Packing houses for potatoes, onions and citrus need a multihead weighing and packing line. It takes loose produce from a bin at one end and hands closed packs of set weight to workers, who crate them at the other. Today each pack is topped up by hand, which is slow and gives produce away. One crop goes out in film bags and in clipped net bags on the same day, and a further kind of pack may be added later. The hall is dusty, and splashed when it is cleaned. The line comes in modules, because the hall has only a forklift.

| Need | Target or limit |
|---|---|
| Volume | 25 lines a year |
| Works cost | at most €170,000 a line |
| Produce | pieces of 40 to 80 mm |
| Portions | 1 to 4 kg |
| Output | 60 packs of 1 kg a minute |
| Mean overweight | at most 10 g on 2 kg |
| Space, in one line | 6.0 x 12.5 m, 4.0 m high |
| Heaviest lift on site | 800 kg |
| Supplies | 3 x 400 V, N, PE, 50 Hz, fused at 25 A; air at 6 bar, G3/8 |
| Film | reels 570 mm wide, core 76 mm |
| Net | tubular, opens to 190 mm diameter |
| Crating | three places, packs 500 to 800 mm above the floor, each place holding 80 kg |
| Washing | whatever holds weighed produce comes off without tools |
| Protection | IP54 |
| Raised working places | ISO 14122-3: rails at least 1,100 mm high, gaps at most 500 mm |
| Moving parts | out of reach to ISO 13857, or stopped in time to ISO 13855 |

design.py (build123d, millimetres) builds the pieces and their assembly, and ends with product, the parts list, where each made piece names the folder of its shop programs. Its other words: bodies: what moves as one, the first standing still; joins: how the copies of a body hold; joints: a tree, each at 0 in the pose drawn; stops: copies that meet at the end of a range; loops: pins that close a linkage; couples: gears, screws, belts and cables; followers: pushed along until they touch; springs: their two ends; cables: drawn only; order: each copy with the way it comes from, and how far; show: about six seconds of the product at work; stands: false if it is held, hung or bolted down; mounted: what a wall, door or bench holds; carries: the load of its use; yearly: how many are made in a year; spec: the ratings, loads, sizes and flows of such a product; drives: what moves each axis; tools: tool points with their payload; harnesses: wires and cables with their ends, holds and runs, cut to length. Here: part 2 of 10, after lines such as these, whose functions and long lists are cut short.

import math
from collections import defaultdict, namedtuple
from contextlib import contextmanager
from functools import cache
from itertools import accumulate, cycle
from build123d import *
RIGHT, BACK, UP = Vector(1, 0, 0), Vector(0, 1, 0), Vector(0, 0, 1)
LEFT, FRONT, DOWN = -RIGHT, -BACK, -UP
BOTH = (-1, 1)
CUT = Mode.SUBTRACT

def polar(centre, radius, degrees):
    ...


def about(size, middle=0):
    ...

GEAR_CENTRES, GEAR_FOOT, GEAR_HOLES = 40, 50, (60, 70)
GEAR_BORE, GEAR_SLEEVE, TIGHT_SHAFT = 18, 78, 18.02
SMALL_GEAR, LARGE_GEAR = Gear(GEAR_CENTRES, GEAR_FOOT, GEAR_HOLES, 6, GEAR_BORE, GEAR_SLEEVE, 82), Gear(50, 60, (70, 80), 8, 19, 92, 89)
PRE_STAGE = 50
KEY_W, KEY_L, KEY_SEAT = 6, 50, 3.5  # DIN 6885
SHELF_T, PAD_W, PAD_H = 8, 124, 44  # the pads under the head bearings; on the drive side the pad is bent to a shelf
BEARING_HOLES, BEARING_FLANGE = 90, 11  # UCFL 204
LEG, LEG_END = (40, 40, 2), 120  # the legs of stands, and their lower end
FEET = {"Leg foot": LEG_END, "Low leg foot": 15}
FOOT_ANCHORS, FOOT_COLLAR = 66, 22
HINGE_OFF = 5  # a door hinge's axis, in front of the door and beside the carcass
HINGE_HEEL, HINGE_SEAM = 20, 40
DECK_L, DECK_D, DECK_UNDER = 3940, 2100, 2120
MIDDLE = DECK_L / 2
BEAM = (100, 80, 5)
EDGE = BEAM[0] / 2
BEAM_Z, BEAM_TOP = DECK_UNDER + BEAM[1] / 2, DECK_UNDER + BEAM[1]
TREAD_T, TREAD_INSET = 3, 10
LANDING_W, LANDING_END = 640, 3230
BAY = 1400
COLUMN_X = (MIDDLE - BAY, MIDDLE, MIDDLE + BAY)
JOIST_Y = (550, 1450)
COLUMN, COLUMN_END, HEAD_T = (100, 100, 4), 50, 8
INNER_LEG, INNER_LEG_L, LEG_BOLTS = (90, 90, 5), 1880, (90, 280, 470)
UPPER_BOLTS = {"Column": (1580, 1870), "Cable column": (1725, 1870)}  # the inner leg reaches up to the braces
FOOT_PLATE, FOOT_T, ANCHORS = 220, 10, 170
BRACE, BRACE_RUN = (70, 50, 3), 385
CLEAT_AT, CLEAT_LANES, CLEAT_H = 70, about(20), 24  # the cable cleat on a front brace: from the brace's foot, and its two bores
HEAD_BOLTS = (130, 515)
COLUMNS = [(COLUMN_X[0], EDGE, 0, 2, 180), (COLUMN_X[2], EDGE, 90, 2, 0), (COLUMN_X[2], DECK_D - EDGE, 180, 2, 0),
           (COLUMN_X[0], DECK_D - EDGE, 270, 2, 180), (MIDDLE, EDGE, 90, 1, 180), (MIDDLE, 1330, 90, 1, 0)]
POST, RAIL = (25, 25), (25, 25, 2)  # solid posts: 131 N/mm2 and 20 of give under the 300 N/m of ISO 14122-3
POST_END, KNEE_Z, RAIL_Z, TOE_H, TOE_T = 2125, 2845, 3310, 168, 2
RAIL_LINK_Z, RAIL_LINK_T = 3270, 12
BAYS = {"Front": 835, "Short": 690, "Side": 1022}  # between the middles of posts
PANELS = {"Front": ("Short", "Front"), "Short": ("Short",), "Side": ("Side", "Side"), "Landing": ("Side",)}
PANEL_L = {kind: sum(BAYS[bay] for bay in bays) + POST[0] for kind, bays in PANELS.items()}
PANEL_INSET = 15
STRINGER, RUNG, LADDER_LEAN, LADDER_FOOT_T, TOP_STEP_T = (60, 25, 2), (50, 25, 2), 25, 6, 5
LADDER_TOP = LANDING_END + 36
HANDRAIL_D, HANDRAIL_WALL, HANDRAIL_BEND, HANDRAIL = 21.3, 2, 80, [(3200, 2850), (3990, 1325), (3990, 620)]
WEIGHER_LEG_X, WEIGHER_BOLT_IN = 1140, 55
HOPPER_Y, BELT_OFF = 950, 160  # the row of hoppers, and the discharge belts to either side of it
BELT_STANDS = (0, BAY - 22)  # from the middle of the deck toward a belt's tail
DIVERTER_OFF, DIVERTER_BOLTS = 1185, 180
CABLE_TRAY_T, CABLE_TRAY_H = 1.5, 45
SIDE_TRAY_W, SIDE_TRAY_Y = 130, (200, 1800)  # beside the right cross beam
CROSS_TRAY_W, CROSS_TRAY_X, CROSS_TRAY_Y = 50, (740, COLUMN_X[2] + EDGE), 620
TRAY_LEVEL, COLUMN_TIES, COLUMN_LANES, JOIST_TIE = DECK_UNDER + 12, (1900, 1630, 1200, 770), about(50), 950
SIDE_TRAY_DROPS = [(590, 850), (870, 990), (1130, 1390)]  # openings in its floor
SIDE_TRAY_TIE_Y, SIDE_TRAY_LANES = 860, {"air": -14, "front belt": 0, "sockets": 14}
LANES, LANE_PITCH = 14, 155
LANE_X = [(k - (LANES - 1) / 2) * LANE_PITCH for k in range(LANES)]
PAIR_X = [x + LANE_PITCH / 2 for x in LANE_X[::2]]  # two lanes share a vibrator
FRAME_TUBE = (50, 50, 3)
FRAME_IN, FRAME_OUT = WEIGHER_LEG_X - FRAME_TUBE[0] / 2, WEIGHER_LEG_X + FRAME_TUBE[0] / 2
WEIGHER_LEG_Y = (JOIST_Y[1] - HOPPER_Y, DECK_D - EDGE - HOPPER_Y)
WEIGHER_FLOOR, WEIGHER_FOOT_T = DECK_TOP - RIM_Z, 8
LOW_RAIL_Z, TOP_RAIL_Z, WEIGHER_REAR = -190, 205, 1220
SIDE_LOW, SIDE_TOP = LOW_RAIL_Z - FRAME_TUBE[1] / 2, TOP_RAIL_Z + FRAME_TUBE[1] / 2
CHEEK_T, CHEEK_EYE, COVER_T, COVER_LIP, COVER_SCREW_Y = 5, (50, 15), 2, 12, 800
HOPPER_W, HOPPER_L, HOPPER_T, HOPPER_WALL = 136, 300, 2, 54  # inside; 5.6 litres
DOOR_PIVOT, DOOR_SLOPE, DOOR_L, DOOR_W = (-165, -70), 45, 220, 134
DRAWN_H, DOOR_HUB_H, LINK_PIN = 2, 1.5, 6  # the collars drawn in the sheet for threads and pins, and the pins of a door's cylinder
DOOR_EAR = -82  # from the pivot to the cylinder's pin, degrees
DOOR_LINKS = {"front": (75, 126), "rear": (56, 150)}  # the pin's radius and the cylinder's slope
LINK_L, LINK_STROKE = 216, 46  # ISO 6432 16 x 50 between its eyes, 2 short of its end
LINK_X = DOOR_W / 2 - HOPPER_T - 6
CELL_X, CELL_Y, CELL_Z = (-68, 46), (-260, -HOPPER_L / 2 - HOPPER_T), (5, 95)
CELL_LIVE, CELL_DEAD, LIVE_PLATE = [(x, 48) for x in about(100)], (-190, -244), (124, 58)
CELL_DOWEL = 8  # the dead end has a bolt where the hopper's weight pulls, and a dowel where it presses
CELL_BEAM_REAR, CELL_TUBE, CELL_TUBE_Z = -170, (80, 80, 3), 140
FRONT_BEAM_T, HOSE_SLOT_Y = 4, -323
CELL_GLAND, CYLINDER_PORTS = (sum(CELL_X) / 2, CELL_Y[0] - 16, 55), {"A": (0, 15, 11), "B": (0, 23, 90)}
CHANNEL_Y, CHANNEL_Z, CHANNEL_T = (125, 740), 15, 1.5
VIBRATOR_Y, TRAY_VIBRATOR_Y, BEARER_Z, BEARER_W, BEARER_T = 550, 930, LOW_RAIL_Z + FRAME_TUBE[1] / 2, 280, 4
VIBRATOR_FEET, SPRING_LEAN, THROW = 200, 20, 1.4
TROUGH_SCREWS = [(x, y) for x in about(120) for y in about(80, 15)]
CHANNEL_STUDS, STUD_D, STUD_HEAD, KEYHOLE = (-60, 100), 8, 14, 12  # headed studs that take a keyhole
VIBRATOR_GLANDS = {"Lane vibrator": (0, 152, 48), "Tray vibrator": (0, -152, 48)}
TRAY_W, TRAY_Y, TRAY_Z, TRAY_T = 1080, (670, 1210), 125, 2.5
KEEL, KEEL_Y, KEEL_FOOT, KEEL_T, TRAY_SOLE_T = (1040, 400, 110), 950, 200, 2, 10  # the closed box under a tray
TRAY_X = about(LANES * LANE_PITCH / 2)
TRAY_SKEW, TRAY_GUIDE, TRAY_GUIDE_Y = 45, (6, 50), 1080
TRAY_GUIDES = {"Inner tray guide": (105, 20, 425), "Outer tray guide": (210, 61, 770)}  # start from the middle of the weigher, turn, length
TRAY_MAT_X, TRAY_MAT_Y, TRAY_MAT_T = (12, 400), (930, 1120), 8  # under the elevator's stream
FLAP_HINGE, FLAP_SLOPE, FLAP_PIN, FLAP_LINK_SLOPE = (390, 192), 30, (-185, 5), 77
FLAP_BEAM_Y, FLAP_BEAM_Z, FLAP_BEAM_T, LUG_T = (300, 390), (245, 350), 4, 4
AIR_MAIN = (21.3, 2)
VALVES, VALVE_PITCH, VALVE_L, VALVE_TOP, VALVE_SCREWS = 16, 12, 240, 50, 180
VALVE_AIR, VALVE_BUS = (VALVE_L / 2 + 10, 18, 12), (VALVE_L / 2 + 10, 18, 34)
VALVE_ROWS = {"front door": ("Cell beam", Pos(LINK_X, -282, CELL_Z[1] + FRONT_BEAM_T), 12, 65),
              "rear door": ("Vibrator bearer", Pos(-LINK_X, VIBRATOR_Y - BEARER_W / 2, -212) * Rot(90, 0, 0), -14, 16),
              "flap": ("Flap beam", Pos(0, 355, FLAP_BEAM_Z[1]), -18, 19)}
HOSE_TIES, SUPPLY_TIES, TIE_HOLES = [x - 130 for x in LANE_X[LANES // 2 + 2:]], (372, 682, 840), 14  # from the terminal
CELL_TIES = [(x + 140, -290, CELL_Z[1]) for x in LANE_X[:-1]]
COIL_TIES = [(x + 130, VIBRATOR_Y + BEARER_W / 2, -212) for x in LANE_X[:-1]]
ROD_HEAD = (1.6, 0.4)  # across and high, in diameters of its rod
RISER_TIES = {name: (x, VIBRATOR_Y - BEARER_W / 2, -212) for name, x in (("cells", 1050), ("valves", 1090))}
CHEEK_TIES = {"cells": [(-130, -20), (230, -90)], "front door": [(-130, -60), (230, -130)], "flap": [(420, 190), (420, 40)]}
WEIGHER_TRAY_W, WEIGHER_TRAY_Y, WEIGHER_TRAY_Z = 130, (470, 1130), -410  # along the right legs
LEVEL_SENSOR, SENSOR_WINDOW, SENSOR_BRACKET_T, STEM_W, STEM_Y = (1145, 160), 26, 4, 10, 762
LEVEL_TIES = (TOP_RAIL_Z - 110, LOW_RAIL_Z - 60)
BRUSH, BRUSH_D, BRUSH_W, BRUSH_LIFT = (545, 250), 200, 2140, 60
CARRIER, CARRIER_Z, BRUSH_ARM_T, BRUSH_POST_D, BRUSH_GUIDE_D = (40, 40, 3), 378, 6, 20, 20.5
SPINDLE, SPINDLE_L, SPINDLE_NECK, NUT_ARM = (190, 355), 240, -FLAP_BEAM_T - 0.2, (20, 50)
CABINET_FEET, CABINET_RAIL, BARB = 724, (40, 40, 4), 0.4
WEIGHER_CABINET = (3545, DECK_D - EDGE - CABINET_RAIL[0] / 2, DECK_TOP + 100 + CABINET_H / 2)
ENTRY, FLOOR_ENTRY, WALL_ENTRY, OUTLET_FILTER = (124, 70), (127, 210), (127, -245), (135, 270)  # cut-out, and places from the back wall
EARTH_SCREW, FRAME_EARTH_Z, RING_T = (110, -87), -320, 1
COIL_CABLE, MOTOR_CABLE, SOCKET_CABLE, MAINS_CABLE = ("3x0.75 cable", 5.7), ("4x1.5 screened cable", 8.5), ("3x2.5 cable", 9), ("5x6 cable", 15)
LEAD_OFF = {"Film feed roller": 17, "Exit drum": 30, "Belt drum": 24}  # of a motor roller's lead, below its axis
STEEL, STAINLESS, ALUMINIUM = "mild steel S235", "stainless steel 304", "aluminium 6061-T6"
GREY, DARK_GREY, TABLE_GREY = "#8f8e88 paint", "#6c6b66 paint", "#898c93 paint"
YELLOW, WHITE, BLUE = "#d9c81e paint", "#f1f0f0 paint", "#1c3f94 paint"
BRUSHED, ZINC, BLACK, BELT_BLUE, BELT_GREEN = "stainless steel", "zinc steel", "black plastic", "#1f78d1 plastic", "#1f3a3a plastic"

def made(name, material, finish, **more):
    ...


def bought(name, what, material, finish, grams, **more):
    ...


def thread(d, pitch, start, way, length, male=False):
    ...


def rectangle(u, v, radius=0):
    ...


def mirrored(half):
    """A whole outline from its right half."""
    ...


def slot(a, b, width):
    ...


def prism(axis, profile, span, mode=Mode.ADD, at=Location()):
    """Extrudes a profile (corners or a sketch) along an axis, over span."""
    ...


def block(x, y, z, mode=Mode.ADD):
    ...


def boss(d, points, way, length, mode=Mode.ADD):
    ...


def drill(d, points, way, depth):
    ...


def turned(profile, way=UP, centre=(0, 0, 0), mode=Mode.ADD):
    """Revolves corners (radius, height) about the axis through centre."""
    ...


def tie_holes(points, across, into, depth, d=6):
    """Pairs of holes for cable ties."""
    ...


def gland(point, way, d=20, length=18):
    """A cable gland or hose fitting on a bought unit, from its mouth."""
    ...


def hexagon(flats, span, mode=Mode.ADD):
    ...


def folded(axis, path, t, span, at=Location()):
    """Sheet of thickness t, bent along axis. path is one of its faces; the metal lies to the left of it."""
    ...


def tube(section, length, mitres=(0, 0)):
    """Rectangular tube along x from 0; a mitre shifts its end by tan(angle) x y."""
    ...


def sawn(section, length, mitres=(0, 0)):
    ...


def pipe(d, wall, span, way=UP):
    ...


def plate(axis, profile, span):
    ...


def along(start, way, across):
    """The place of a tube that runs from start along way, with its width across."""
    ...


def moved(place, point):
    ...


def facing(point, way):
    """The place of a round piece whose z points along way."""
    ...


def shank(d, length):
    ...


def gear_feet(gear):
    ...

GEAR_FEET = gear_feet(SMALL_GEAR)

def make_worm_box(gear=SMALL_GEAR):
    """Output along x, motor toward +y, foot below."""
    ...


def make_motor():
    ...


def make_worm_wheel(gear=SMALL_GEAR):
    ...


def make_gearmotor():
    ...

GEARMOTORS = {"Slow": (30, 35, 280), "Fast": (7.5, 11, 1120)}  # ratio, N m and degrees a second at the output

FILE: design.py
for pace, (ratio, _, _) in GEARMOTORS.items():
    gearmotor = f"worm gearmotor 040, i = {ratio}, IEC 63 motor 400 V 0.25 kW"
    bought(f"{pace} gearmotor", gearmotor, "aluminium A380", BLUE if pace == "Slow" else "#c9c9c4 paint", 6500, threads=[thread(6, 1, p, UP, 15) for p in GEAR_FEET])(make_gearmotor)
    bought(f"{pace} worm wheel", gearmotor, "steel C45", "steel", 500)(make_worm_wheel)

# A full bin asks 69 N m; 0.25 kW at 15.5 rpm and 58% give 89
GEARMOTORS["Feeder"] = (90, 88, 93)
FEEDER_GEARMOTOR = "worm gearmotor 050 with helical pre-stage and reducing sleeve 19, i = 90, IEC 63 motor 400 V 0.25 kW"
FEEDER_MOTOR = Vector(0, LARGE_GEAR.foot - GEAR_FOOT + PRE_STAGE, LARGE_GEAR.centres - GEAR_CENTRES)
# gear, its shelf and its stub
HEADS = defaultdict(lambda: (SMALL_GEAR, "Torque shelf", "Drive stub"), Feeder=(LARGE_GEAR, "Feeder shelf", "Feeder stub"))


@bought("Feeder gearmotor", FEEDER_GEARMOTOR, "aluminium A380", BLUE, 9200, threads=[thread(8, 1.25, p, UP, 15) for p in gear_feet(LARGE_GEAR)])
def make_feeder_gearmotor():
    parts = [make_worm_box(LARGE_GEAR), Pos(FEEDER_MOTOR) * make_motor()]
    with BuildPart() as piece:
        add(parts)
        boss(105, [(0, LARGE_GEAR.foot + 20, LARGE_GEAR.centres)], BACK, PRE_STAGE)
    return piece.part


@bought("Feeder worm wheel", FEEDER_GEARMOTOR, "steel C45", "steel", 800)
def make_feeder_worm_wheel():
    return make_worm_wheel(LARGE_GEAR)


def key_shape(middle, mode=Mode.ADD, bore=GEAR_BORE):
    floor = bore / 2 - KEY_SEAT
    prism("z", slot(*[(x, 0) for x in about(KEY_L - KEY_W, middle)], KEY_W), (floor, floor + KEY_W), mode)


@bought("Key", "parallel key DIN 6885 A 6 x 6 x 50", "steel C45", "steel", 14)
def make_key():
    with BuildPart() as piece:
        key_shape(0)
    return piece.part


def bearing_seat(x, z):
    """The tapped holes of a UCFL 204, and the slot through which the pulley's shaft comes in."""
    drill(10, [(x, y, z) for y in about(BEARING_HOLES)], RIGHT, SHELF_T)
    prism("x", slot((0, z), (0, z + PAD_H), 28), (x, x + SHELF_T), CUT)


@made("Bearing pad", STAINLESS, BRUSHED)
def make_bearing_pad():
    with BuildPart() as piece:
        prism("x", rectangle(about(PAD_W), (-34, PAD_H / 2), 8), (0, SHELF_T))
        bearing_seat(0, 0)
    return piece.part


def torque_shelf(gear):
    """Carries a head bearing, and takes the torque of the gearmotor that sits on the shaft."""
    with BuildPart() as piece:
        folded("y", [(-gear.out, gear.foot + PAD_H / 2), (-gear.out, -SHELF_T), (gear.holes[0] / 2 + 14, -SHELF_T)], SHELF_T, about(PAD_W))
        bearing_seat(-gear.out, gear.foot)
        drill({6: 6.6, 8: 9}[gear.screw], [(gear.holes[0] / 2, y, 0) for y in about(gear.holes[1])], DOWN, SHELF_T)
    return piece.part


@made("Torque shelf", STAINLESS, BRUSHED)
def make_torque_shelf():
    return torque_shelf(SMALL_GEAR)


@made("Feeder shelf", STAINLESS, BRUSHED)
def make_feeder_shelf():
    return torque_shelf(LARGE_GEAR)


@bought("Levelling foot", "levelling foot 100, M16 x 100", "PA6", BLACK, 380, threads=[thread(16, 2, (0, 0, 40), UP, 100, True)])
def make_levelling_foot():
    with BuildPart() as piece:
        turned([(0, 0), (50, 0), (50, 10), (18, 30), (0, 30)])
        hexagon(19, (30, 40))
        boss(16, [(0, 0, 40)], UP, 100)
    return piece.part


def leg_foot(height):
    """From the end of the leg."""
    plug = about(LEG[0] - 2 * LEG[2])
    with BuildPart() as piece:
        turned([(0, -height), (45, -height), (45, 5 - height), (15, 9 - height), (15, -5), (0, -5)])
        prism("z", rectangle(about(LEG[0]), about(LEG[0]), 3), (-5, 0))
        prism("z", rectangle(plug, plug, 1), (0, 40))
        if height > FOOT_COLLAR:
            prism("z", rectangle(about(LEG[0]), about(LEG[0]), 3), (-FOOT_COLLAR, 0))
            prism("y", [polar((0, -FOOT_COLLAR / 2), 9, turn) for turn in range(0, 360, 60)], (0, LEG[0] / 2 + 10))  # locks the stem
        drill(11, [(x, 0, -height) for x in about(FOOT_ANCHORS)], UP, 9)  # M10 floor anchors
    return piece.part


@bought("Leg foot", "adjustable flanged foot with locking screw and ribbed plug for tube 40 x 40 x 2", STEEL, ZINC, 420)
def make_leg_foot():
    return leg_foot(FEET["Leg foot"])


@bought("Low leg foot", "short flanged foot with ribbed plug for tube 40 x 40 x 2", STEEL, ZINC, 340)
def make_low_leg_foot():
    return leg_foot(FEET["Low leg foot"])


def hinge_half(length, moving):
    """A continuous hinge about z: the door's leaf runs along +x, the fixed leaf along +y. The open door lands on the heels of the end knuckles."""
    knuckles = [about(length / 5 - 0.4, k * length / 5) for k in ((-1, 1) if moving else (-2, 0, 2))]
    with BuildPart() as piece:
        leaf = [((0, 8), z) for z in knuckles] + [((7, 30 if moving else 50), (knuckles[0][0], knuckles[-1][1]))]
        for reach, z in leaf:
            block(*((reach, (3, HINGE_OFF)) if moving else ((3, HINGE_OFF), reach)), z)
        if not moving:
            block((HINGE_OFF - 0.5, HINGE_OFF), (8, HINGE_SEAM), about(length), CUT)  # joggled: it is welded along its rear edge
            for z in knuckles[::2]:
                block((0, HINGE_OFF), (-HINGE_HEEL, 0), z)
        boss(2 * HINGE_OFF, [(0, 0, z[0]) for z in knuckles], UP, length / 5 - 0.4)
        boss(5.1 if moving else 5, [(0, 0, 0.2 - length / 2)], UP, length - 0.4, CUT if moving else Mode.ADD)
    return piece.part


@bought("Hinge leaf", "weld-on continuous hinge 300 with 90 degree stop, A2", STAINLESS, BRUSHED, 330)
def make_hinge_leaf():
    return hinge_half(300, False)


@bought("Hinge door leaf", "weld-on continuous hinge 300 with 90 degree stop, A2", STAINLESS, BRUSHED, 170)
def make_hinge_door_leaf():
    return hinge_half(300, True)


def roller_axle(d, width, tap, lead):
    with BuildPart() as piece:
        if lead:
            boss(2 * lead + 12, [(width / 2, 0, 0)], LEFT, 4)
        boss(d, [(-width / 2, 0, 0)], RIGHT, width)
        for s in BOTH:
            boss(d + 10, [(s * (width / 2 - 10), 0, 0)], RIGHT * -s, 10)
            drill(tap, [(s * width / 2, 0, 0)], RIGHT * -s, 22)
    return piece.part


def roller_bore(d, width):
    end = width / 2
    turned([(v, u) for u, v in mirrored([(end, 0), (end, d / 2 + 0.05), (end - 9.9, d / 2 + 0.05), (end - 9.9, d / 2 + 5.05),
                                         (end - 20.1, d / 2 + 5.05), (end - 20.1, d / 2 + 1)])], RIGHT, mode=CUT)


def roller_shell(d, axle, width):
    with BuildPart() as piece:
        boss(d, [(5 - width / 2, 0, 0)], RIGHT, width - 10)
        roller_bore(axle, width)
    return piece.part


ROLLERS = {}


def roller(name, what, d, width, grams, axle=20, tap=10, shell=None, material=STAINLESS, finish=BRUSHED):
    """A bought roller on sealed ball bearings; its axle is tapped at both ends and fits between walls that stand width apart."""
    ROLLERS[name], what = (width, tap), f"{what} {d:.0f} x {width}"
    axle_grams = round(0.0062 * axle ** 2 * width)
    taps = [thread(tap, {8: 1.25, 10: 1.5}[tap], (s * width / 2, 0, 0), RIGHT * -s, 22) for s in BOTH]
    bought(f"{name} axle", what, STAINLESS, BRUSHED, axle_grams, threads=taps)(lambda: roller_axle(axle, width, tap, LEAD_OFF.get(name)))
    bought(name, what, material, finish, grams - axle_grams)(shell or (lambda: roller_shell(d, axle, width)))


# ---------------------------------------------------------------- platform


def post_places(kind, order=1):
    return list(accumulate((BAYS[bay] for bay in PANELS[kind][::order]), initial=POST[0] / 2))


def head_bolts(braces):
    return [(HEAD_BOLTS[1], 0), (0, HEAD_BOLTS[1]) if braces == 2 else (HEAD_BOLTS[0], 0)]


WEIGHER_BOLTS = [(MIDDLE + s * (WEIGHER_LEG_X - WEIGHER_BOLT_IN), y) for s in BOTH for y in (JOIST_Y[1], DECK_D - EDGE)]
# Tapped holes of the deck frame: size, and a place whose z points out of the hole
DECK_TAPS = [*[(12, Pos(x, y, DECK_UNDER) * Rot(0, 0, turn) * facing((*p, 0), DOWN)) for x, y, turn, braces, _ in COLUMNS for p in head_bolts(braces)],
             *[(12, facing((*p, BEAM_TOP), UP)) for p in WEIGHER_BOLTS],
             *[(10, facing((MIDDLE - s * x, HOPPER_Y + s * BELT_OFF, BEAM_TOP), UP)) for s in BOTH for x in BELT_STANDS],
             *[(10, facing((MIDDLE + s * (BAY - EDGE), y, BEAM_Z), RIGHT * -s)) for s in BOTH for y in about(DIVERTER_BOLTS, HOPPER_Y - BELT_OFF)]]
CROSS_BEAMS = [along((x, 2 * EDGE, BEAM_Z), BACK, LEFT) for x in COLUMN_X]
# place, length on the centre line, mitres
DECK_BEAMS = {
    "Front beam": (along((EDGE, EDGE, BEAM_Z), RIGHT, BACK), DECK_L - 2 * EDGE, (45, -45)),
    "Right beam": (along((DECK_L - EDGE, EDGE, BEAM_Z), BACK, LEFT), DECK_D - 2 * EDGE, (45, -45)),
    "Rear beam": (along((DECK_L - EDGE, DECK_D - EDGE, BEAM_Z), LEFT, FRONT), DECK_L - 3 * EDGE, (45, 0)),
    "Left beam": (along((EDGE, LANDING_END - EDGE, BEAM_Z), FRONT, RIGHT), LANDING_END - 2 * EDGE, (45, -45)),
    "Landing end beam": (along((LANDING_W - EDGE, LANDING_END - EDGE, BEAM_Z), LEFT, FRONT), LANDING_W - 2 * EDGE, (45, -45)),
    "Landing side beam": (along((LANDING_W - EDGE, DECK_D, BEAM_Z), BACK, LEFT), LANDING_END - DECK_D - EDGE, (0, -45)),
    "Cross beam": (CROSS_BEAMS[0], DECK_D - 4 * EDGE, (0, 0)),
    "Joist": (along((MIDDLE + EDGE, JOIST_Y[1], BEAM_Z), RIGHT, BACK), BAY - 2 * EDGE, (0, 0)),
}


def deck_beam(name):
    """The cross beams are drilled alike, in one jig, and so are the joists."""
    place, length, mitres = DECK_BEAMS[name]
    mouths = [(d, Plane(at.inverse() * tap)) for at in (CROSS_BEAMS if name == "Cross beam" else [place]) for d, tap in DECK_TAPS]
    with BuildPart() as piece:
        tube(BEAM, length, mitres)
        if name == "Joist":
            tie_holes([(JOIST_TIE, -EDGE, 0)], RIGHT, BACK, BEAM[0])
        for d, mouth in mouths:
            if abs(mouth.origin.Y) < EDGE + 1 and -EDGE < mouth.origin.X < length + EDGE and abs(mouth.z_dir.X) < 0.5:
                drill(d, [mouth.origin], -mouth.z_dir, BEAM[2] + 1)
    return piece.part


@made("Front beam", STEEL, GREY)
def make_front_beam():
    return deck_beam("Front beam")


@made("Right beam", STEEL, GREY)
def make_right_beam():
    return deck_beam("Right beam")


@made("Rear beam", STEEL, GREY)
def make_rear_beam():
    return deck_beam("Rear beam")


@made("Left beam", STEEL, GREY)
def make_left_beam():
    return deck_beam("Left beam")


@made("Landing end beam", STEEL, GREY)
def make_landing_end_beam():
    return deck_beam("Landing end beam")


@made("Landing side beam", STEEL, GREY)
def make_landing_side_beam():
    return deck_beam("Landing side beam")


@made("Cross beam", STEEL, GREY)
def make_cross_beam():
    return deck_beam("Cross beam")


@made("Joist", STEEL, GREY)
def make_joist():
    return deck_beam("Joist")


def side_tread():
    block(about(COLUMN_X[0] - 2 * TREAD_INSET), about(DECK_D - 2 * TREAD_INSET), (0, TREAD_T))


@made("Side tread", STEEL, GREY)
def make_side_tread():
    """Runs on over the landing."""
    with BuildPart() as piece:
        side_tread()
        block(about(LANDING_W - 2 * TREAD_INSET, (LANDING_W - COLUMN_X[0]) / 2), (DECK_D / 2 - TREAD_INSET, LANDING_END - DECK_D / 2 - TREAD_INSET), (0, TREAD_T))
    return piece.part


@made("Cabinet tread", STEEL, GREY)
def make_cabinet_tread():
    x, y = WEIGHER_CABINET[0] + FLOOR_ENTRY[1] - DECK_L + COLUMN_X[0] / 2, WEIGHER_CABINET[1] - FLOOR_ENTRY[0] - DECK_D / 2
    with BuildPart() as piece:
        side_tread()
        prism("z", rectangle(about(ENTRY[0] + 20, x), about(ENTRY[1] + 20, y), 15), (0, TREAD_T), CUT)  # cables
    return piece.part


@made("Front tread", STEEL, GREY)
def make_front_tread():
    return plate("z", rectangle(about(2 * (BAY + TREAD_INSET)), (0, JOIST_Y[0] + EDGE - 2 * TREAD_INSET)), (0, TREAD_T))


REAR_TREAD_Y = (JOIST_Y[1] + DECK_D - EDGE) / 2


@made("Rear tread", STEEL, GREY)
def make_rear_tread():
    with BuildPart() as piece:
        block(about(2 * (BAY + TREAD_INSET)), about(DECK_D - JOIST_Y[1] + EDGE - 2 * TREAD_INSET), (0, TREAD_T))
        drill(14, [(x - MIDDLE, y - REAR_TREAD_Y, 0) for x, y in WEIGHER_BOLTS], UP, TREAD_T)
    return piece.part


def cable_tray(axis, width, span):
    folded(axis, [(-width / 2, CABLE_TRAY_H), (-width / 2, 0), (width / 2, 0), (width / 2, CABLE_TRAY_H)], CABLE_TRAY_T, span)


@made("Side cable tray", STEEL, GREY)
def make_side_cable_tray():
    with BuildPart() as piece:
        cable_tray("y", SIDE_TRAY_W, SIDE_TRAY_Y)
        for drop in SIDE_TRAY_DROPS:
            prism("z", rectangle(about(SIDE_TRAY_W - 20), drop, 12), (0, CABLE_TRAY_T), CUT)
        tie_holes([(x, SIDE_TRAY_TIE_Y, 0) for x in SIDE_TRAY_LANES.values()], RIGHT, UP, CABLE_TRAY_T)
    return piece.part


@made("Cross cable tray", STEEL, GREY)
def make_cross_cable_tray():
    with BuildPart() as piece:
        cable_tray("x", CROSS_TRAY_W, CROSS_TRAY_X)
        for y in about(CROSS_TRAY_W):
            for x in (MIDDLE + 150, COLUMN_X[2] - 100):
                block(about(80, x), about(6 * CABLE_TRAY_T, y), (0, CABLE_TRAY_H), CUT)  # ways out between the baggers, and to the station
        drill(12, [(x, 0, 0) for x in range(CROSS_TRAY_X[0] + 140, int(COLUMN_X[2]), 300)], UP, CABLE_TRAY_T)  # drains
    return piece.part


def column_tube(name):
    tube(COLUMN, DECK_UNDER - HEAD_T - COLUMN_END)
    drill(13.5, [(z - COLUMN_END, COLUMN[0] / 2, 0) for z in LEG_BOLTS + UPPER_BOLTS[name]], FRONT, 10)


@made("Column", STEEL, GREY)
def make_column():
    with BuildPart() as piece:
        column_tube("Column")
    return piece.part


@made("Cable column", STEEL, GREY)
def make_cable_column():
    with BuildPart() as piece:
        column_tube("Cable column")
        tie_holes([(z - COLUMN_END, COLUMN[0] / 2, lane) for z in COLUMN_TIES for lane in COLUMN_LANES], UP, FRONT, 10)
    return piece.part


@made("Inner leg", STEEL, ZINC)
def make_inner_leg():
    with BuildPart() as piece:
        tube(INNER_LEG, INNER_LEG_L)
        drill(12, [(z - FOOT_T, INNER_LEG[0] / 2, 0) for z in sorted(set(LEG_BOLTS).union(*UPPER_BOLTS.values()))], FRONT, 10)
        drill(22, [(z - FOOT_T, INNER_LEG[0] / 2, lane) for z in COLUMN_TIES[1:] for lane in COLUMN_LANES], FRONT, 10)  # room for cable ties
    return piece.part


@made("Foot plate", STEEL, ZINC)
def make_foot_plate():
    with BuildPart() as piece:
        prism("z", rectangle(about(FOOT_PLATE), about(FOOT_PLATE), 8), (0, FOOT_T))
        drill(18, [(0, 0, 0)] + [(x, y, 0) for x in about(ANCHORS) for y in about(ANCHORS)], UP, FOOT_T)  # drain, and M16 floor anchors
    return piece.part


def column_head(braces):
    reach = HEAD_BOLTS[1] + 25
    second_arm = [(EDGE, EDGE, 10), (EDGE, reach, 10), (-EDGE, reach, 10)] if braces == 2 else [(-EDGE, EDGE)]
    with BuildPart() as piece:
        prism("z", [(-EDGE, -EDGE), (reach, -EDGE, 10), (reach, EDGE, 10), *second_arm], (-HEAD_T, 0))
        drill(13.5, [(*p, 0) for p in head_bolts(braces)], DOWN, HEAD_T)
    return piece.part


@made("Corner head plate", STEEL, GREY)
def make_corner_head_plate():
    return column_head(2)


@made("Middle head plate", STEEL, GREY)
def make_middle_head_plate():
    return column_head(1)


@made("Knee brace", STEEL, GREY)
def make_knee_brace():
    """Each is tapped for a cable cleat."""
    length = BRACE_RUN * math.sqrt(2)
    with BuildPart() as piece:
        tube(BRACE, length, (45, -45))
        for d, x in ((30, length - 55), (6, CLEAT_AT)):
            drill(d, [(x, 0, -BRACE[1] / 2)], UP, BRACE[1])
    return piece.part


@bought("Cable cleat", "twin cable clamp 9 with captive screw M6", "PP", "#27489c plastic", 60, threads=[thread(6, 1, (0, 0, 0), DOWN, 8, True)])
def make_cable_cleat():
    with BuildPart() as piece:
        prism("y", mirrored([(28, 0), (28, CLEAT_H + 18, 12)]), about(50))
        drill(SOCKET_CABLE[1], [(x, -25, CLEAT_H) for x in CLEAT_LANES], BACK, 50)
        for x in about(56):
            block(about(12, x), about(50), about(1, CLEAT_H), CUT)  # the joint of its halves
        hexagon(10, (CLEAT_H + 18, CLEAT_H + 22))
        shank(6, 8)
    return piece.part


@made("End post", STEEL, GREY)
def make_end_post():
    length, half = RAIL_Z - POST_END, POST[0] / 2
    return plate("z", [(0, -half), (length + half, -half), (length - half, half), (0, half)], about(POST[1]))


@made("Middle post", STEEL, GREY)
def make_middle_post():
    return plate("x", rectangle(about(POST[0]), about(POST[1])), (0, RAIL_Z - RAIL[0] / 2 - POST_END))


PANEL_GAP = MIDDLE - PANEL_L["Short"] / 2 - PANEL_INSET - PANEL_L["Front"]


@made("Rail link", STEEL, GREY)
def make_rail_link():
    return plate("z", rectangle(about(PANEL_GAP), about(POST[1] - 5)), about(RAIL_LINK_T))


@made("Corner link", STEEL, GREY)
def make_corner_link():
    """About the deck's corner."""
    near, far = -2.5, 2.5 - POST[1]
    return plate("z", [(PANEL_INSET, near), (near, PANEL_INSET), (far, PANEL_INSET), (PANEL_INSET, far)], about(RAIL_LINK_T))


def top_rail(kind):
    return sawn(RAIL, PANEL_L[kind] - POST[0], (45, -45))


def knee_rail(kind):
    return sawn(RAIL, BAYS[kind] - POST[0])


def toe_board(kind):
    """Runs behind the posts; its folded edges stand between them."""
    posts, t = post_places(kind), TOE_T
    with BuildPart() as piece:
        block((0, PANEL_L[kind]), (0, t), (3 * t, TOE_H - 3 * t))
        for a, b in zip(posts, posts[1:]):
            folded("x", [(-20, 0), (t, 0), (t, TOE_H), (-20, TOE_H)], t, (a + POST[0] / 2 + 1, b - POST[0] / 2 - 1))
    return piece.part


@made("Front top rail", STEEL, GREY)
def make_front_top_rail():
    return top_rail("Front")


@made("Front knee rail", STEEL, GREY)
def make_front_knee_rail():
    return knee_rail("Front")


@made("Front toe board", STEEL, GREY)
def make_front_toe_board():
    return toe_board("Front")


@made("Short top rail", STEEL, GREY)
def make_short_top_rail():
    return top_rail("Short")


@made("Short knee rail", STEEL, GREY)
def make_short_knee_rail():
    return knee_rail("Short")


@made("Short toe board", STEEL, GREY)
def make_short_toe_board():
    return toe_board("Short")


@made("Side top rail", STEEL, GREY)
def make_side_top_rail():
    return top_rail("Side")


@made("Side knee rail", STEEL, GREY)
def make_side_knee_rail():
    return knee_rail("Side")


@made("Side toe board", STEEL, GREY)
def make_side_toe_board():
    return toe_board("Side")


@made("Landing top rail", STEEL, GREY)
def make_landing_top_rail():
    return top_rail("Landing")


@made("Landing toe board", STEEL, GREY)
def make_landing_toe_board():
    return toe_board("Landing")


def ladder_y(z):
    return LADDER_TOP + (BEAM_TOP - z) * math.tan(math.radians(LADDER_LEAN))


@made("Stringer", STEEL, GREY)
def make_stringer():
    return sawn(STRINGER, (BEAM_TOP - LADDER_FOOT_T) / math.cos(math.radians(LADDER_LEAN)), (-LADDER_LEAN, -LADDER_LEAN))


@made("Rung", STEEL, GREY)
def make_rung():
    return sawn(RUNG, LANDING_W)


@made("Top step", STEEL, GREY)
def make_top_step():
    with BuildPart() as piece:
        folded("x", [(70, 0), (0, 0), (0, -75)], TOP_STEP_T, (0, LANDING_W))
    return piece.part


@made("Ladder foot", STEEL, GREY)
def make_ladder_foot():
    with BuildPart() as piece:
        prism("z", rectangle(about(110), about(110), 10), (0, LADDER_FOOT_T))
        drill(13.5, [(x, 0, 0) for x in about(70)], UP, LADDER_FOOT_T)
    return piece.part


@made("Handrail", STEEL, GREY)
def make_handrail():
    with BuildPart() as piece:
        with BuildLine() as path:
            FilletPolyline([(0, y - HANDRAIL[1][0], z - HANDRAIL[1][1]) for y, z in HANDRAIL], radius=HANDRAIL_BEND)
        with BuildSketch(Plane(path.line @ 0, z_dir=path.line % 0)):
            Circle(HANDRAIL_D / 2)
            Circle(HANDRAIL_D / 2 - HANDRAIL_WALL, mode=CUT)
        sweep()
    return piece.part


# ---------------------------------------------------------------- weigher: frame


def turned_by(centre, point, degrees):
    return polar(centre, math.hypot(*point), math.degrees(math.atan2(point[1], point[0])) + degrees)


def door_link(door):
    """Anchor and pin of a door's cylinder, as if it were the front door."""
    radius, slope = DOOR_LINKS[door]
    pin = polar(DOOR_PIVOT, radius, DOOR_EAR)
    return polar(pin, LINK_L, slope), pin


FLAP_LINK_PIN = turned_by(FLAP_HINGE, FLAP_PIN, FLAP_SLOPE)
FLAP_ANCHOR = polar(FLAP_LINK_PIN, LINK_L, FLAP_LINK_SLOPE)


@made("Weigher leg", STAINLESS, BRUSHED)
def make_weigher_leg():
    foot = WEIGHER_FLOOR + WEIGHER_FOOT_T
    with BuildPart() as piece:
        tube(FRAME_TUBE, SIDE_TOP - FRAME_TUBE[1] - foot)
        drill(6, [(FRAME_EARTH_Z - foot, -FRAME_TUBE[0] / 2, 0)], BACK, 5)  # vents the tube; one takes the earth screw
        tie_holes([(z - foot, 0, FRAME_TUBE[1] / 2) for z in LEVEL_TIES], BACK, DOWN, 5, 6.5)
    return piece.part


@made("Weigher foot", STAINLESS, BRUSHED)
def make_weigher_foot():
    """A sole under both legs of a side."""
    pitch, reach = WEIGHER_LEG_Y[1] - WEIGHER_LEG_Y[0], -WEIGHER_BOLT_IN - 22
    end = [(pitch / 2 + 35, 35, 6), (pitch / 2 + 35, reach, 6), (pitch / 2 - 35, reach, 6), (pitch / 2 - 35, -25, 6)]
    with BuildPart() as piece:
        prism("z", [(x, y, r) for y, x, r in mirrored(end)], (0, WEIGHER_FOOT_T))
        drill(13.5, [(-WEIGHER_BOLT_IN, y, 0) for y in about(pitch)], UP, WEIGHER_FOOT_T)
    return piece.part


TOP_RAIL_Y = (WEIGHER_LEG_Y[0] - FRAME_TUBE[0] / 2, WEIGHER_REAR - 10)
LOW_RAIL_Y = (WEIGHER_LEG_Y[0] + FRAME_TUBE[0] / 2, WEIGHER_LEG_Y[1] - FRAME_TUBE[0] / 2)


def weigher_rail(span):
    with BuildPart() as piece:
        tube(FRAME_TUBE, span[1] - span[0])
        drill(6, [(COVER_SCREW_Y - span[0], FRAME_TUBE[0] / 2, 0)], FRONT, 5)
        drill(BRUSH_GUIDE_D, [(BRUSH[0] - span[0], 0, -FRAME_TUBE[1] / 2)], UP, FRAME_TUBE[1])  # guides a brush post; both rails of a welded side are drilled in line
    return piece.part


@made("Weigher top rail", STAINLESS, BRUSHED)
def make_weigher_top_rail():
    return weigher_rail(TOP_RAIL_Y)


@made("Weigher low rail", STAINLESS, BRUSHED)
def make_weigher_low_rail():
    return weigher_rail(LOW_RAIL_Y)


@made("Weigher cheek", STAINLESS, BRUSHED)
def make_weigher_cheek():
    with BuildPart() as piece:
        prism("x", [(-160, SIDE_LOW, 10), (WEIGHER_LEG_Y[0], SIDE_LOW), (WEIGHER_LEG_Y[0], SIDE_TOP), (400, SIDE_TOP, 10), (400, FLAP_BEAM_Z[1], 10), (255, FLAP_BEAM_Z[1], 10),
                    (215, 226, 10), (-320, 190, 20), (-388, 130, 20)], about(CHEEK_T))
        drill(10.5, [(-CHEEK_T, *FLAP_HINGE)], RIGHT, 2 * CHEEK_T)
        drill(6.6, [(-CHEEK_T, *FLAP_ANCHOR)], RIGHT, 2 * CHEEK_T)
        prism("x", rectangle(about(140, CHEEK_EYE[0]), about(60, CHEEK_EYE[1]), 8), about(CHEEK_T), CUT)  # takes a sling
        prism("x", slot(*[(y, CHEEK_EYE[1] - 90) for y in about(128, CHEEK_EYE[0])], 12), about(CHEEK_T), CUT)
        for name, ties in CHEEK_TIES.items():
            tie_holes([(-CHEEK_T, *p) for p in ties], BACK if name == "flap" else UP, RIGHT, 2 * CHEEK_T)
    return piece.part


@made("Weigher side cover", STAINLESS, BRUSHED)
def make_weigher_side_cover():
    """Its lips reach round the two rails."""
    half = (SIDE_TOP - SIDE_LOW) / 2
    with BuildPart() as piece:
        folded("z", [(COVER_T, WEIGHER_LEG_Y[0] + 6), (COVER_T, WEIGHER_REAR), (-50, WEIGHER_REAR)], COVER_T, about(2 * (half - COVER_T)))
        low, top = about(2 * (half + COVER_T) + 1)
        folded("y", [(-COVER_LIP, low), (COVER_T, low), (COVER_T, top), (-COVER_LIP, top)], COVER_T, (LOW_RAIL_Y[0] + 10, LOW_RAIL_Y[1] - 10))
        drill(6.6, [(0, COVER_SCREW_Y, z) for z in about(TOP_RAIL_Z - LOW_RAIL_Z)], RIGHT, COVER_T)
    return piece.part


def valve_holes(row, t, shift=Location()):
    """For the screws of a valve terminal, and the ties of its hoses."""
    _, place, hoses, supply = VALVE_ROWS[row]
    face = Plane(shift * place)
    ties = [(s * x, hoses) for s in BOTH for x in HOSE_TIES] + [(x, supply) for x in SUPPLY_TIES]
    drill(6.6, [face.from_local_coords((x, 0)) for x in about(VALVE_SCREWS)], -face.z_dir, t)
    tie_holes([face.from_local_coords(p) for p in ties], face.y_dir, -face.z_dir, t)


@made("Cell beam", STAINLESS, BRUSHED)
def make_cell_beam():
    """The load cells hang under it; it holds the front doors' valves and their hoses."""
    z = CELL_Z[1]
    with BuildPart() as piece:
        folded("x", [(-325, 178), (-378, 130), (-352, z), (CELL_BEAM_REAR, z), (CELL_BEAM_REAR, 185)], FRONT_BEAM_T, about(2 * FRAME_OUT))
        for d, y in zip((9, CELL_DOWEL + 0.1), CELL_DEAD):
            drill(d, [(x, y, z) for x in LANE_X], UP, FRONT_BEAM_T)
        valve_holes("front door", FRONT_BEAM_T)
        tie_holes([p for lane, p in enumerate(CELL_TIES, 1) if lane != LANES // 2], BACK, UP, FRONT_BEAM_T)
        with BuildSketch(Plane.XY.offset(z)) as openings:
            with Locations(*[(x + LINK_X, HOSE_SLOT_Y) for x in LANE_X]):
                SlotOverall(90, 22)
            with Locations((FRAME_OUT - 70, -230)):
                RectangleRounded(120, 80, 12)
        extrude(openings.sketch, FRONT_BEAM_T, mode=CUT)
    return piece.part


@made("Cell beam tube", STAINLESS, BRUSHED)
def make_cell_beam_tube():
    """Welded along the beam's back, between the cells and the hoppers' weight: its closed section takes the twist"""
    return sawn(CELL_TUBE, 2 * FRAME_OUT)

@made("Vibrator bearer", STAINLESS, BRUSHED)
def make_vibrator_bearer():
    """One carries the lanes and one the trays."""
    shift = Pos(0, -VIBRATOR_Y, -BEARER_Z)
    with BuildPart() as piece:
        folded("x", [(BEARER_W / 2, -80), (BEARER_W / 2, 0), (-BEARER_W / 2, 0), (-BEARER_W / 2, -80)], BEARER_T, about(2 * FRAME_IN))
        for places, skew in ((PAIR_X, 0), (TRAY_X, TRAY_SKEW)):
            drill(11, [turned_by((x, 0), (0, y), math.copysign(skew, x)) for x in places for y in about(VIBRATOR_FEET)], DOWN, BEARER_T)
        valve_holes("rear door", BEARER_T, shift)
        tie_holes([moved(shift, p) for p in COIL_TIES], UP, FRONT, BEARER_T)
        tie_holes([moved(shift, p) for p in RISER_TIES.values()], RIGHT, BACK, BEARER_T)
    return piece.part


@made("Flap beam", STAINLESS, BRUSHED)
def make_flap_beam():
    (front, rear), (low, top) = FLAP_BEAM_Y, FLAP_BEAM_Z
    with BuildPart() as piece:
        folded("x", [(rear, top), (front, top), (front, low), (rear - 40, low)], FLAP_BEAM_T, about(2 * FRAME_OUT))
        valve_holes("flap", FLAP_BEAM_T)
        drill(12.2, [(*SPINDLE, top)], DOWN, FLAP_BEAM_T)
    return piece.part


@made("Weigher cable tray", STAINLESS, BRUSHED)
def make_weigher_cable_tray():
    """Open toward the cabinet between the legs."""
    half, r = WEIGHER_TRAY_W / 2, 3 * CABLE_TRAY_T
    with BuildPart() as piece:
        cable_tray("y", WEIGHER_TRAY_W, WEIGHER_TRAY_Y)
        block((half - r, half), (LOW_RAIL_Y[0] + 10, LOW_RAIL_Y[1] - 5), (0, CABLE_TRAY_H), CUT)
    return piece.part


@made("Sensor bracket", STAINLESS, BRUSHED, threads=[thread(18, 1, (0, 0, 0), LEFT, SENSOR_BRACKET_T)])
def make_sensor_bracket():
    """About the sensor. Its arm lies along the top rail; the brush motor's cable is tied to its stem, which reaches down to the low rail."""
    (front, rear), foot, (low, top) = about(STEM_W, STEM_Y - LEVEL_SENSOR[0]), LOW_RAIL_Z - LEVEL_SENSOR[1], about(30, TOP_RAIL_Z - LEVEL_SENSOR[1])
    with BuildPart() as piece:
        prism("x", [(20, -20, 8), (20, top, 8), (front, top, 5), (front, foot), (rear, foot), (rear, low, 5), (-20, low, 5), (-20, -20, 8)], (-SENSOR_BRACKET_T, 0))
        drill(18, [(0, 0, 0)], LEFT, SENSOR_BRACKET_T)
    return piece.part


@bought("Level sensor", "time-of-flight laser sensor M18, class 1, range 3 m, set to 2.15 m, 24 V 1 W, PNP, with lead", "brass C360", "nickel", 70,
        threads=[thread(18, 1, (0, 0, 0), LEFT, 40, True)])
def make_level_sensor():
    """Looks across both trays, 32 above their floors, just behind the elevator's stream: one layer that backs up there for a second stops the infeed."""
    with BuildPart() as piece:
        turned([(0, -39), (7, -39), (7, -40), (9, -40), (9, 8), (4, 12), (0, 12)], RIGHT)
        prism("x", [polar((0, 0), 24 / math.sqrt(3), 60 * k) for k in range(6)], (0, 4))
    return piece.part


@made("Flap lug", STAINLESS, BRUSHED)
def make_flap_lug():
    """A yoke with a leg for each of two lanes."""
    front, low, (y, z), (u, v), half = FLAP_BEAM_Y[0], FLAP_BEAM_Z[0], FLAP_ANCHOR, FLAP_HINGE, (LANE_PITCH + LUG_T) / 2
    with BuildPart() as piece:
        folded("y", [(half, z + 10), (half, z + 30), (-half, z + 30), (-half, z + 10)], LUG_T, (front - 20, front))
        for x in about(LANE_PITCH):
            prism("x", [(y - 10, z + 14, 6), (front, z + 14), (front, low), (360, low), (u + 13, v + 10, 10), (u + 13, v - 13, 12), (u - 10, v - 13, 10),
                        (front - 10, low - 20, 10), (front - 10, z - 9, 2), (y - 10, z - 7, 4)], about(LUG_T, x))
        drill(10.3, [(-half, *FLAP_HINGE)], RIGHT, 2 * half)
        drill(6.3, [(-half, *FLAP_ANCHOR)], RIGHT, 2 * half)
    return piece.part


def through_rod(d):
    """Threaded at the left, and headed at the right."""
    half = FRAME_OUT + CHEEK_T
    with BuildPart() as piece:
        boss(d, [(half, 0, 0)], LEFT, 2 * half + 12)
        boss(ROD_HEAD[0] * d, [(half, 0, 0)], RIGHT, ROD_HEAD[1] * d)
    return piece.part


@made("Flap shaft", STAINLESS, BRUSHED)
def make_flap_shaft():
    return through_rod(10)


@made("Anchor rod", STAINLESS, BRUSHED)
def make_anchor_rod():
    return through_rod(6)


@made("Hose conduit", STAINLESS, BRUSHED)
def make_hose_conduit():
    return pipe(*AIR_MAIN, (-1260, -130), RIGHT)


def valve_ports(station):
    """The two outlets of a valve, counted from the middle of its terminal."""
    return {port: ((station - math.copysign(0.5, station)) * VALVE_PITCH, y, VALVE_TOP) for port, y in zip("AB", about(14))}


@bought("Valve terminal", "bus valve terminal, 16 solenoid valves 5/2, 24 V 1 W each, push-in outlets 4, IP65", ALUMINIUM, "#c8cbc6 plastic", 1600,
        threads=[thread(6, 1, (x, 0, 0), UP, 12) for x in about(VALVE_SCREWS)])
def make_valve_terminal():
    with BuildPart() as piece:
        block(about(VALVE_L), about(56), (0, 22))
        with Locations((0, 0, VALVE_TOP - 14)), GridLocations(VALVE_PITCH, 0, VALVES, 1):
            Box(10.5, 52, 28)
        for s in BOTH:
            block((s * (VALVES * VALVE_PITCH / 2 + 2), s * VALVE_L / 2), about(56), (22, 46))
        boss(15, [VALVE_AIR], LEFT, 10)
        boss(12, [VALVE_BUS], LEFT, 10)
        boss(16, [(-VALVE_L / 2, y, 12) for y in about(26)], LEFT, 28)  # exhaust silencers
        drill(6, [(x, 0, 0) for x in about(VALVE_SCREWS)], UP, 12)
    return piece.part


# ---------------------------------------------------------------- weigher: lanes


def headed_stud(point, way, grip):
    turned([(0, 0), (STUD_D / 2, 0), (STUD_D / 2, grip), (STUD_HEAD / 2, grip), (STUD_HEAD / 2, grip + 3, 2), (0, grip + 3)], way, point)


def keyhole(axis, seat, entry, span):
    prism(axis, slot(seat, entry, STUD_D), span, CUT)
    with BuildSketch() as eye:
        with Locations(entry):
            Circle(STUD_HEAD / 2 + 0.5)
    prism(axis, eye.sketch, span, CUT)


def spring_clamps(height):
    """The upper ends of a vibrator's two packs of leaf springs."""
    return [Pos(0, y, height - 32) * Rot(-SPRING_LEAN, 0, 0) for y in (-60, 105)]


VIBRATOR_SOLES = [(0, y, 0) for y in about(VIBRATOR_FEET)]
TRAY_SEAT, HEAD_PLATE, HEAD_SEATS = TRAY_Z - KEEL[2] - TRAY_SOLE_T, 15, 11


def vibrator_base(width, head, height, lead, lanes):
    """Mass on two rubber isolators with tapped soles, with a coil and slanted springs for each lane."""
    with BuildPart() as piece:
        for y in about(VIBRATOR_FEET):
            prism("z", rectangle(about(width - 10), about(60, y), 20), (0, 25))
        prism("x", rectangle(about(280), (25, 70), 5), about(width))
        for x in lanes:
            for clamp in spring_clamps(height):
                prism("x", mirrored([(3, (96 - height) / math.cos(math.radians(SPRING_LEAN))), (3, -6), (9, -6), (9, 6)]), about(head - 10, x), at=clamp)
            prism("y", rectangle(about(70, x), (65, height - 56), 8), (5, 50))
            gland(Vector(lead) + RIGHT * x, BACK if lead[1] > 0 else FRONT, 16, 12)
        drill(10, VIBRATOR_SOLES, UP, 18)
    return piece.part


def vibrator_head(width, height, bolted):
    with BuildPart() as piece:
        block(about(width), (-90, 130), (height - HEAD_PLATE, height))
        block(about(48), (-13, 2), (80, height - HEAD_PLATE))  # armature, 3 from the coil
        for clamp in spring_clamps(height):
            prism("x", rectangle(about(32), (-12, 24)), about(width), at=clamp)
            prism("x", mirrored([(3.2 + THROW, -13), (3.2 + THROW, -6.05), (9 + THROW, -6.05), (9 + THROW, 6.05)]), about(width - 9.9), CUT, clamp)
        if bolted:
            drill(24, [(*p, height - HEAD_PLATE) for p in TROUGH_SCREWS], UP, HEAD_PLATE - HEAD_SEATS)
            drill(9, [(*p, height) for p in TROUGH_SCREWS], DOWN, HEAD_SEATS)
        else:
            for y in CHANNEL_STUDS:
                headed_stud((0, y, height), UP, CHANNEL_T)
            turned([(0, 0), (STUD_HEAD / 2 + 0.45, 0), (STUD_HEAD / 2, 2 * BARB - 0.1), (0, 2 * BARB - 0.1)], UP, (0, CHANNEL_STUDS[1] - KEYHOLE, height))  # springs up into a keyhole's eye
            boss(22, [(-10, -95, height - 14)], RIGHT, 20)  # the cam that draws the studs down, and its lever, past centre
            prism("x", slot((-100, height - 18), (-112, height - 75), 9), about(16))
    return piece.part


def vibrator(name, what, width, head, height, grams, lanes=(0,), bolted=False):
    """grams: for each lane; bolted: to its trough, from below."""
    bought(name, what, "cast iron", DARK_GREY, round(0.9 * grams * len(lanes)), threads=[thread(10, 1.5, p, UP, 18) for p in VIBRATOR_SOLES])(
        lambda: vibrator_base(width, head, height, VIBRATOR_GLANDS[name], lanes))
    bought(f"{name} head", what, ALUMINIUM, "aluminium", round(0.1 * grams))(lambda: vibrator_head(head, height, bolted))


vibrator("Lane vibrator", "two-track electromagnetic linear feeder actuator 230 V 50 Hz 2 x 90 W, with cam clamps and sprung index pins for the troughs", 250, 48, CHANNEL_Z - BEARER_Z, 13000, about(LANE_PITCH))
vibrator("Tray vibrator", "electromagnetic linear feeder actuator 230 V 50 Hz 400 W, tuned for a trough of 28 kg", 200, 190, TRAY_SEAT - BEARER_Z, 40000, bolted=True)


@made("Channel", STAINLESS, BRUSHED)
def make_channel():
    """It slides under the heads of the vibrator's two clamping studs. Its tail is folded up, so that nothing rolls out behind."""
    (lip, tail), section = (y - VIBRATOR_Y for y in CHANNEL_Y), [(26, 0), (75, 45), (75, 90)]
    with BuildPart() as piece:
        folded("y", [(-x, z) for x, z in reversed(section)] + section, CHANNEL_T, (lip, tail - 4))
        folded("x", [(tail - 8, 0), (tail, 0), (tail, 10)], CHANNEL_T, about(44))
        prism("y", mirrored([(22, 6), (70, 50, 5), (70, section[-1][1], 5)]), (tail - CHANNEL_T, tail))
        for y in CHANNEL_STUDS:
            keyhole("z", (0, y), (0, y - KEYHOLE), (0, CHANNEL_T))
    return piece.part


def spreading_tray(s):
    """Walls on its outer side and behind; the edge toward the other tray and the lip are folded down."""
    front, rear = (y - TRAY_VIBRATOR_Y for y in TRAY_Y)
    inner, outer = s * (TRAY_T - TRAY_W / 2), s * TRAY_W / 2
    with BuildPart() as piece:
        folded("y", [(inner, -16), (inner, 0), (outer, 0), (outer, 100)][::s], TRAY_T, (front + 6, rear - 6))
        folded("x", [(front + TRAY_T, -12), (front + TRAY_T, 0), (rear, 0), (rear, 100)], TRAY_T, about(TRAY_W - 12))
        drill(SENSOR_WINDOW, [(outer, LEVEL_SENSOR[0] - TRAY_VIBRATOR_Y, LEVEL_SENSOR[1] - TRAY_Z)], LEFT * s, TRAY_T)
    return piece.part


@made("Left spreading tray", STAINLESS, BRUSHED)
def make_left_spreading_tray():
    return spreading_tray(-1)


@made("Right spreading tray", STAINLESS, BRUSHED)
def make_right_spreading_tray():
    return spreading_tray(1)


def tray_guide(name):
    """Round-edged flat bar, which also stiffens the floor."""
    return plate("x", rectangle(*map(about, TRAY_GUIDE), TRAY_GUIDE[0] / 2 - 0.5), (0, TRAY_GUIDES[name][2]))


@made("Inner tray guide", STAINLESS, BRUSHED)
def make_inner_tray_guide():
    return tray_guide("Inner tray guide")


@made("Outer tray guide", STAINLESS, BRUSHED)
def make_outer_tray_guide():
    return tray_guide("Outer tray guide")


def guide_place(name, s):
    """From the middle of the weigher."""
    x, turn, _ = TRAY_GUIDES[name]
    return Pos(s * x, TRAY_GUIDE_Y) * Rot(0, 0, s * turn - 90)


@made("Tray mat", "rubber PU", BELT_BLUE)
def make_tray_mat():
    """Soft sheet, bonded on where the produce lands; it is turned over for the left tray"""
    with BuildPart() as piece:
        prism("z", rectangle(TRAY_MAT_X, TRAY_MAT_Y, 10), about(TRAY_MAT_T))
        for name, (*_, length) in TRAY_GUIDES.items():
            prism("z", slot((0, 0), (length, 0), TRAY_GUIDE[0] + 4), about(TRAY_MAT_T), CUT, guide_place(name, 1))
    return piece.part


@made("Tray keel", STAINLESS, BRUSHED)
def make_tray_keel():
    """Welded at its corners and all round under the floor, it makes the tray a box whose lowest mode, 84 Hz, lies well above the drive"""
    (width, length, depth), foot, relief = KEEL, KEEL_FOOT / 2, 3
    floor = KEEL_T - depth
    with BuildPart() as piece:
        for turn, (reach, half) in zip(range(0, 360, 90), cycle([(width / 2, length / 2), (length / 2, width / 2)])):
            slope, run = math.degrees(math.atan2(-floor, reach - foot)), math.hypot(floor, reach - foot)
            folded("y", [polar((foot, floor), relief, slope), (foot, floor), (0, floor)], KEEL_T, about(KEEL_FOOT - 2 * relief), Rot(0, 0, turn))
            flap = [(x, y) for y, x in mirrored([(foot + (half - foot) * relief / run - 0.3, relief), (half - 0.3, run)])]
            prism("z", flap, (-KEEL_T, 0), at=Rot(0, 0, turn) * Pos(foot, 0, floor) * Rot(0, -slope, 0))
    return piece.part


@made("Tray sole", STAINLESS, BRUSHED)
def make_tray_sole():
    """Under the keel, about the vibrator; it is turned over for the left tray"""
    with BuildPart() as piece:
        prism("z", rectangle(about(KEEL_FOOT - 8), about(KEEL_FOOT - 8, KEEL_Y - TRAY_VIBRATOR_Y), 8), about(TRAY_SOLE_T))
        drill(8, [(*turned_by((0, 0), p, TRAY_SKEW), -TRAY_SOLE_T / 2) for p in TROUGH_SCREWS], UP, TRAY_SOLE_T)
    return piece.part


CELL_TAP = (0, CELL_DEAD[0], CELL_Z[1])


@bought("Load cell", "damped single-point load cell 20 kg in a housing, 2 mV/V, 5 V, with overload stops and a steel hanger plate with two studs, IP66", ALUMINIUM, "#e4e1c8 paint", 1700,
        threads=[thread(8, 1.25, CELL_TAP, DOWN, 20)])
def make_load_cell():
    (left, right), (front, rear), (low, top) = CELL_X, CELL_Y, CELL_Z
    with BuildPart() as piece:
        prism("y", rectangle(CELL_X, CELL_Z, 6), (front + 3, rear - 6))
        prism("y", rectangle((left + 2, right - 2), (low + 2, top - 2), 5), (front, front + 3))  # lid
        drill(7, [(x, front, z) for x in (left + 10, right - 10) for z in (low + 10, top - 10)], BACK, 2)
        block(about(LIVE_PLATE[0]), (rear - 6, rear), (0, LIVE_PLATE[1]))  # live end
        gland(CELL_GLAND, FRONT, 20, 16)
        drill(8, [CELL_TAP], DOWN, 20)
        boss(CELL_DOWEL, [(0, CELL_DEAD[1], top)], UP, FRONT_BEAM_T + 1)
        for x, z in CELL_LIVE:
            headed_stud((x, rear, z), BACK, HOPPER_T)
    return piece.part


def drawn_collars(d, points, way, height=DRAWN_H):
    """Holes whose rim is drawn out of the hopper's sheet (DIN 7952), from its far face."""
    boss(d + HOPPER_T, points, way, HOPPER_T + height)
    drill(d, points, way, HOPPER_T + height)
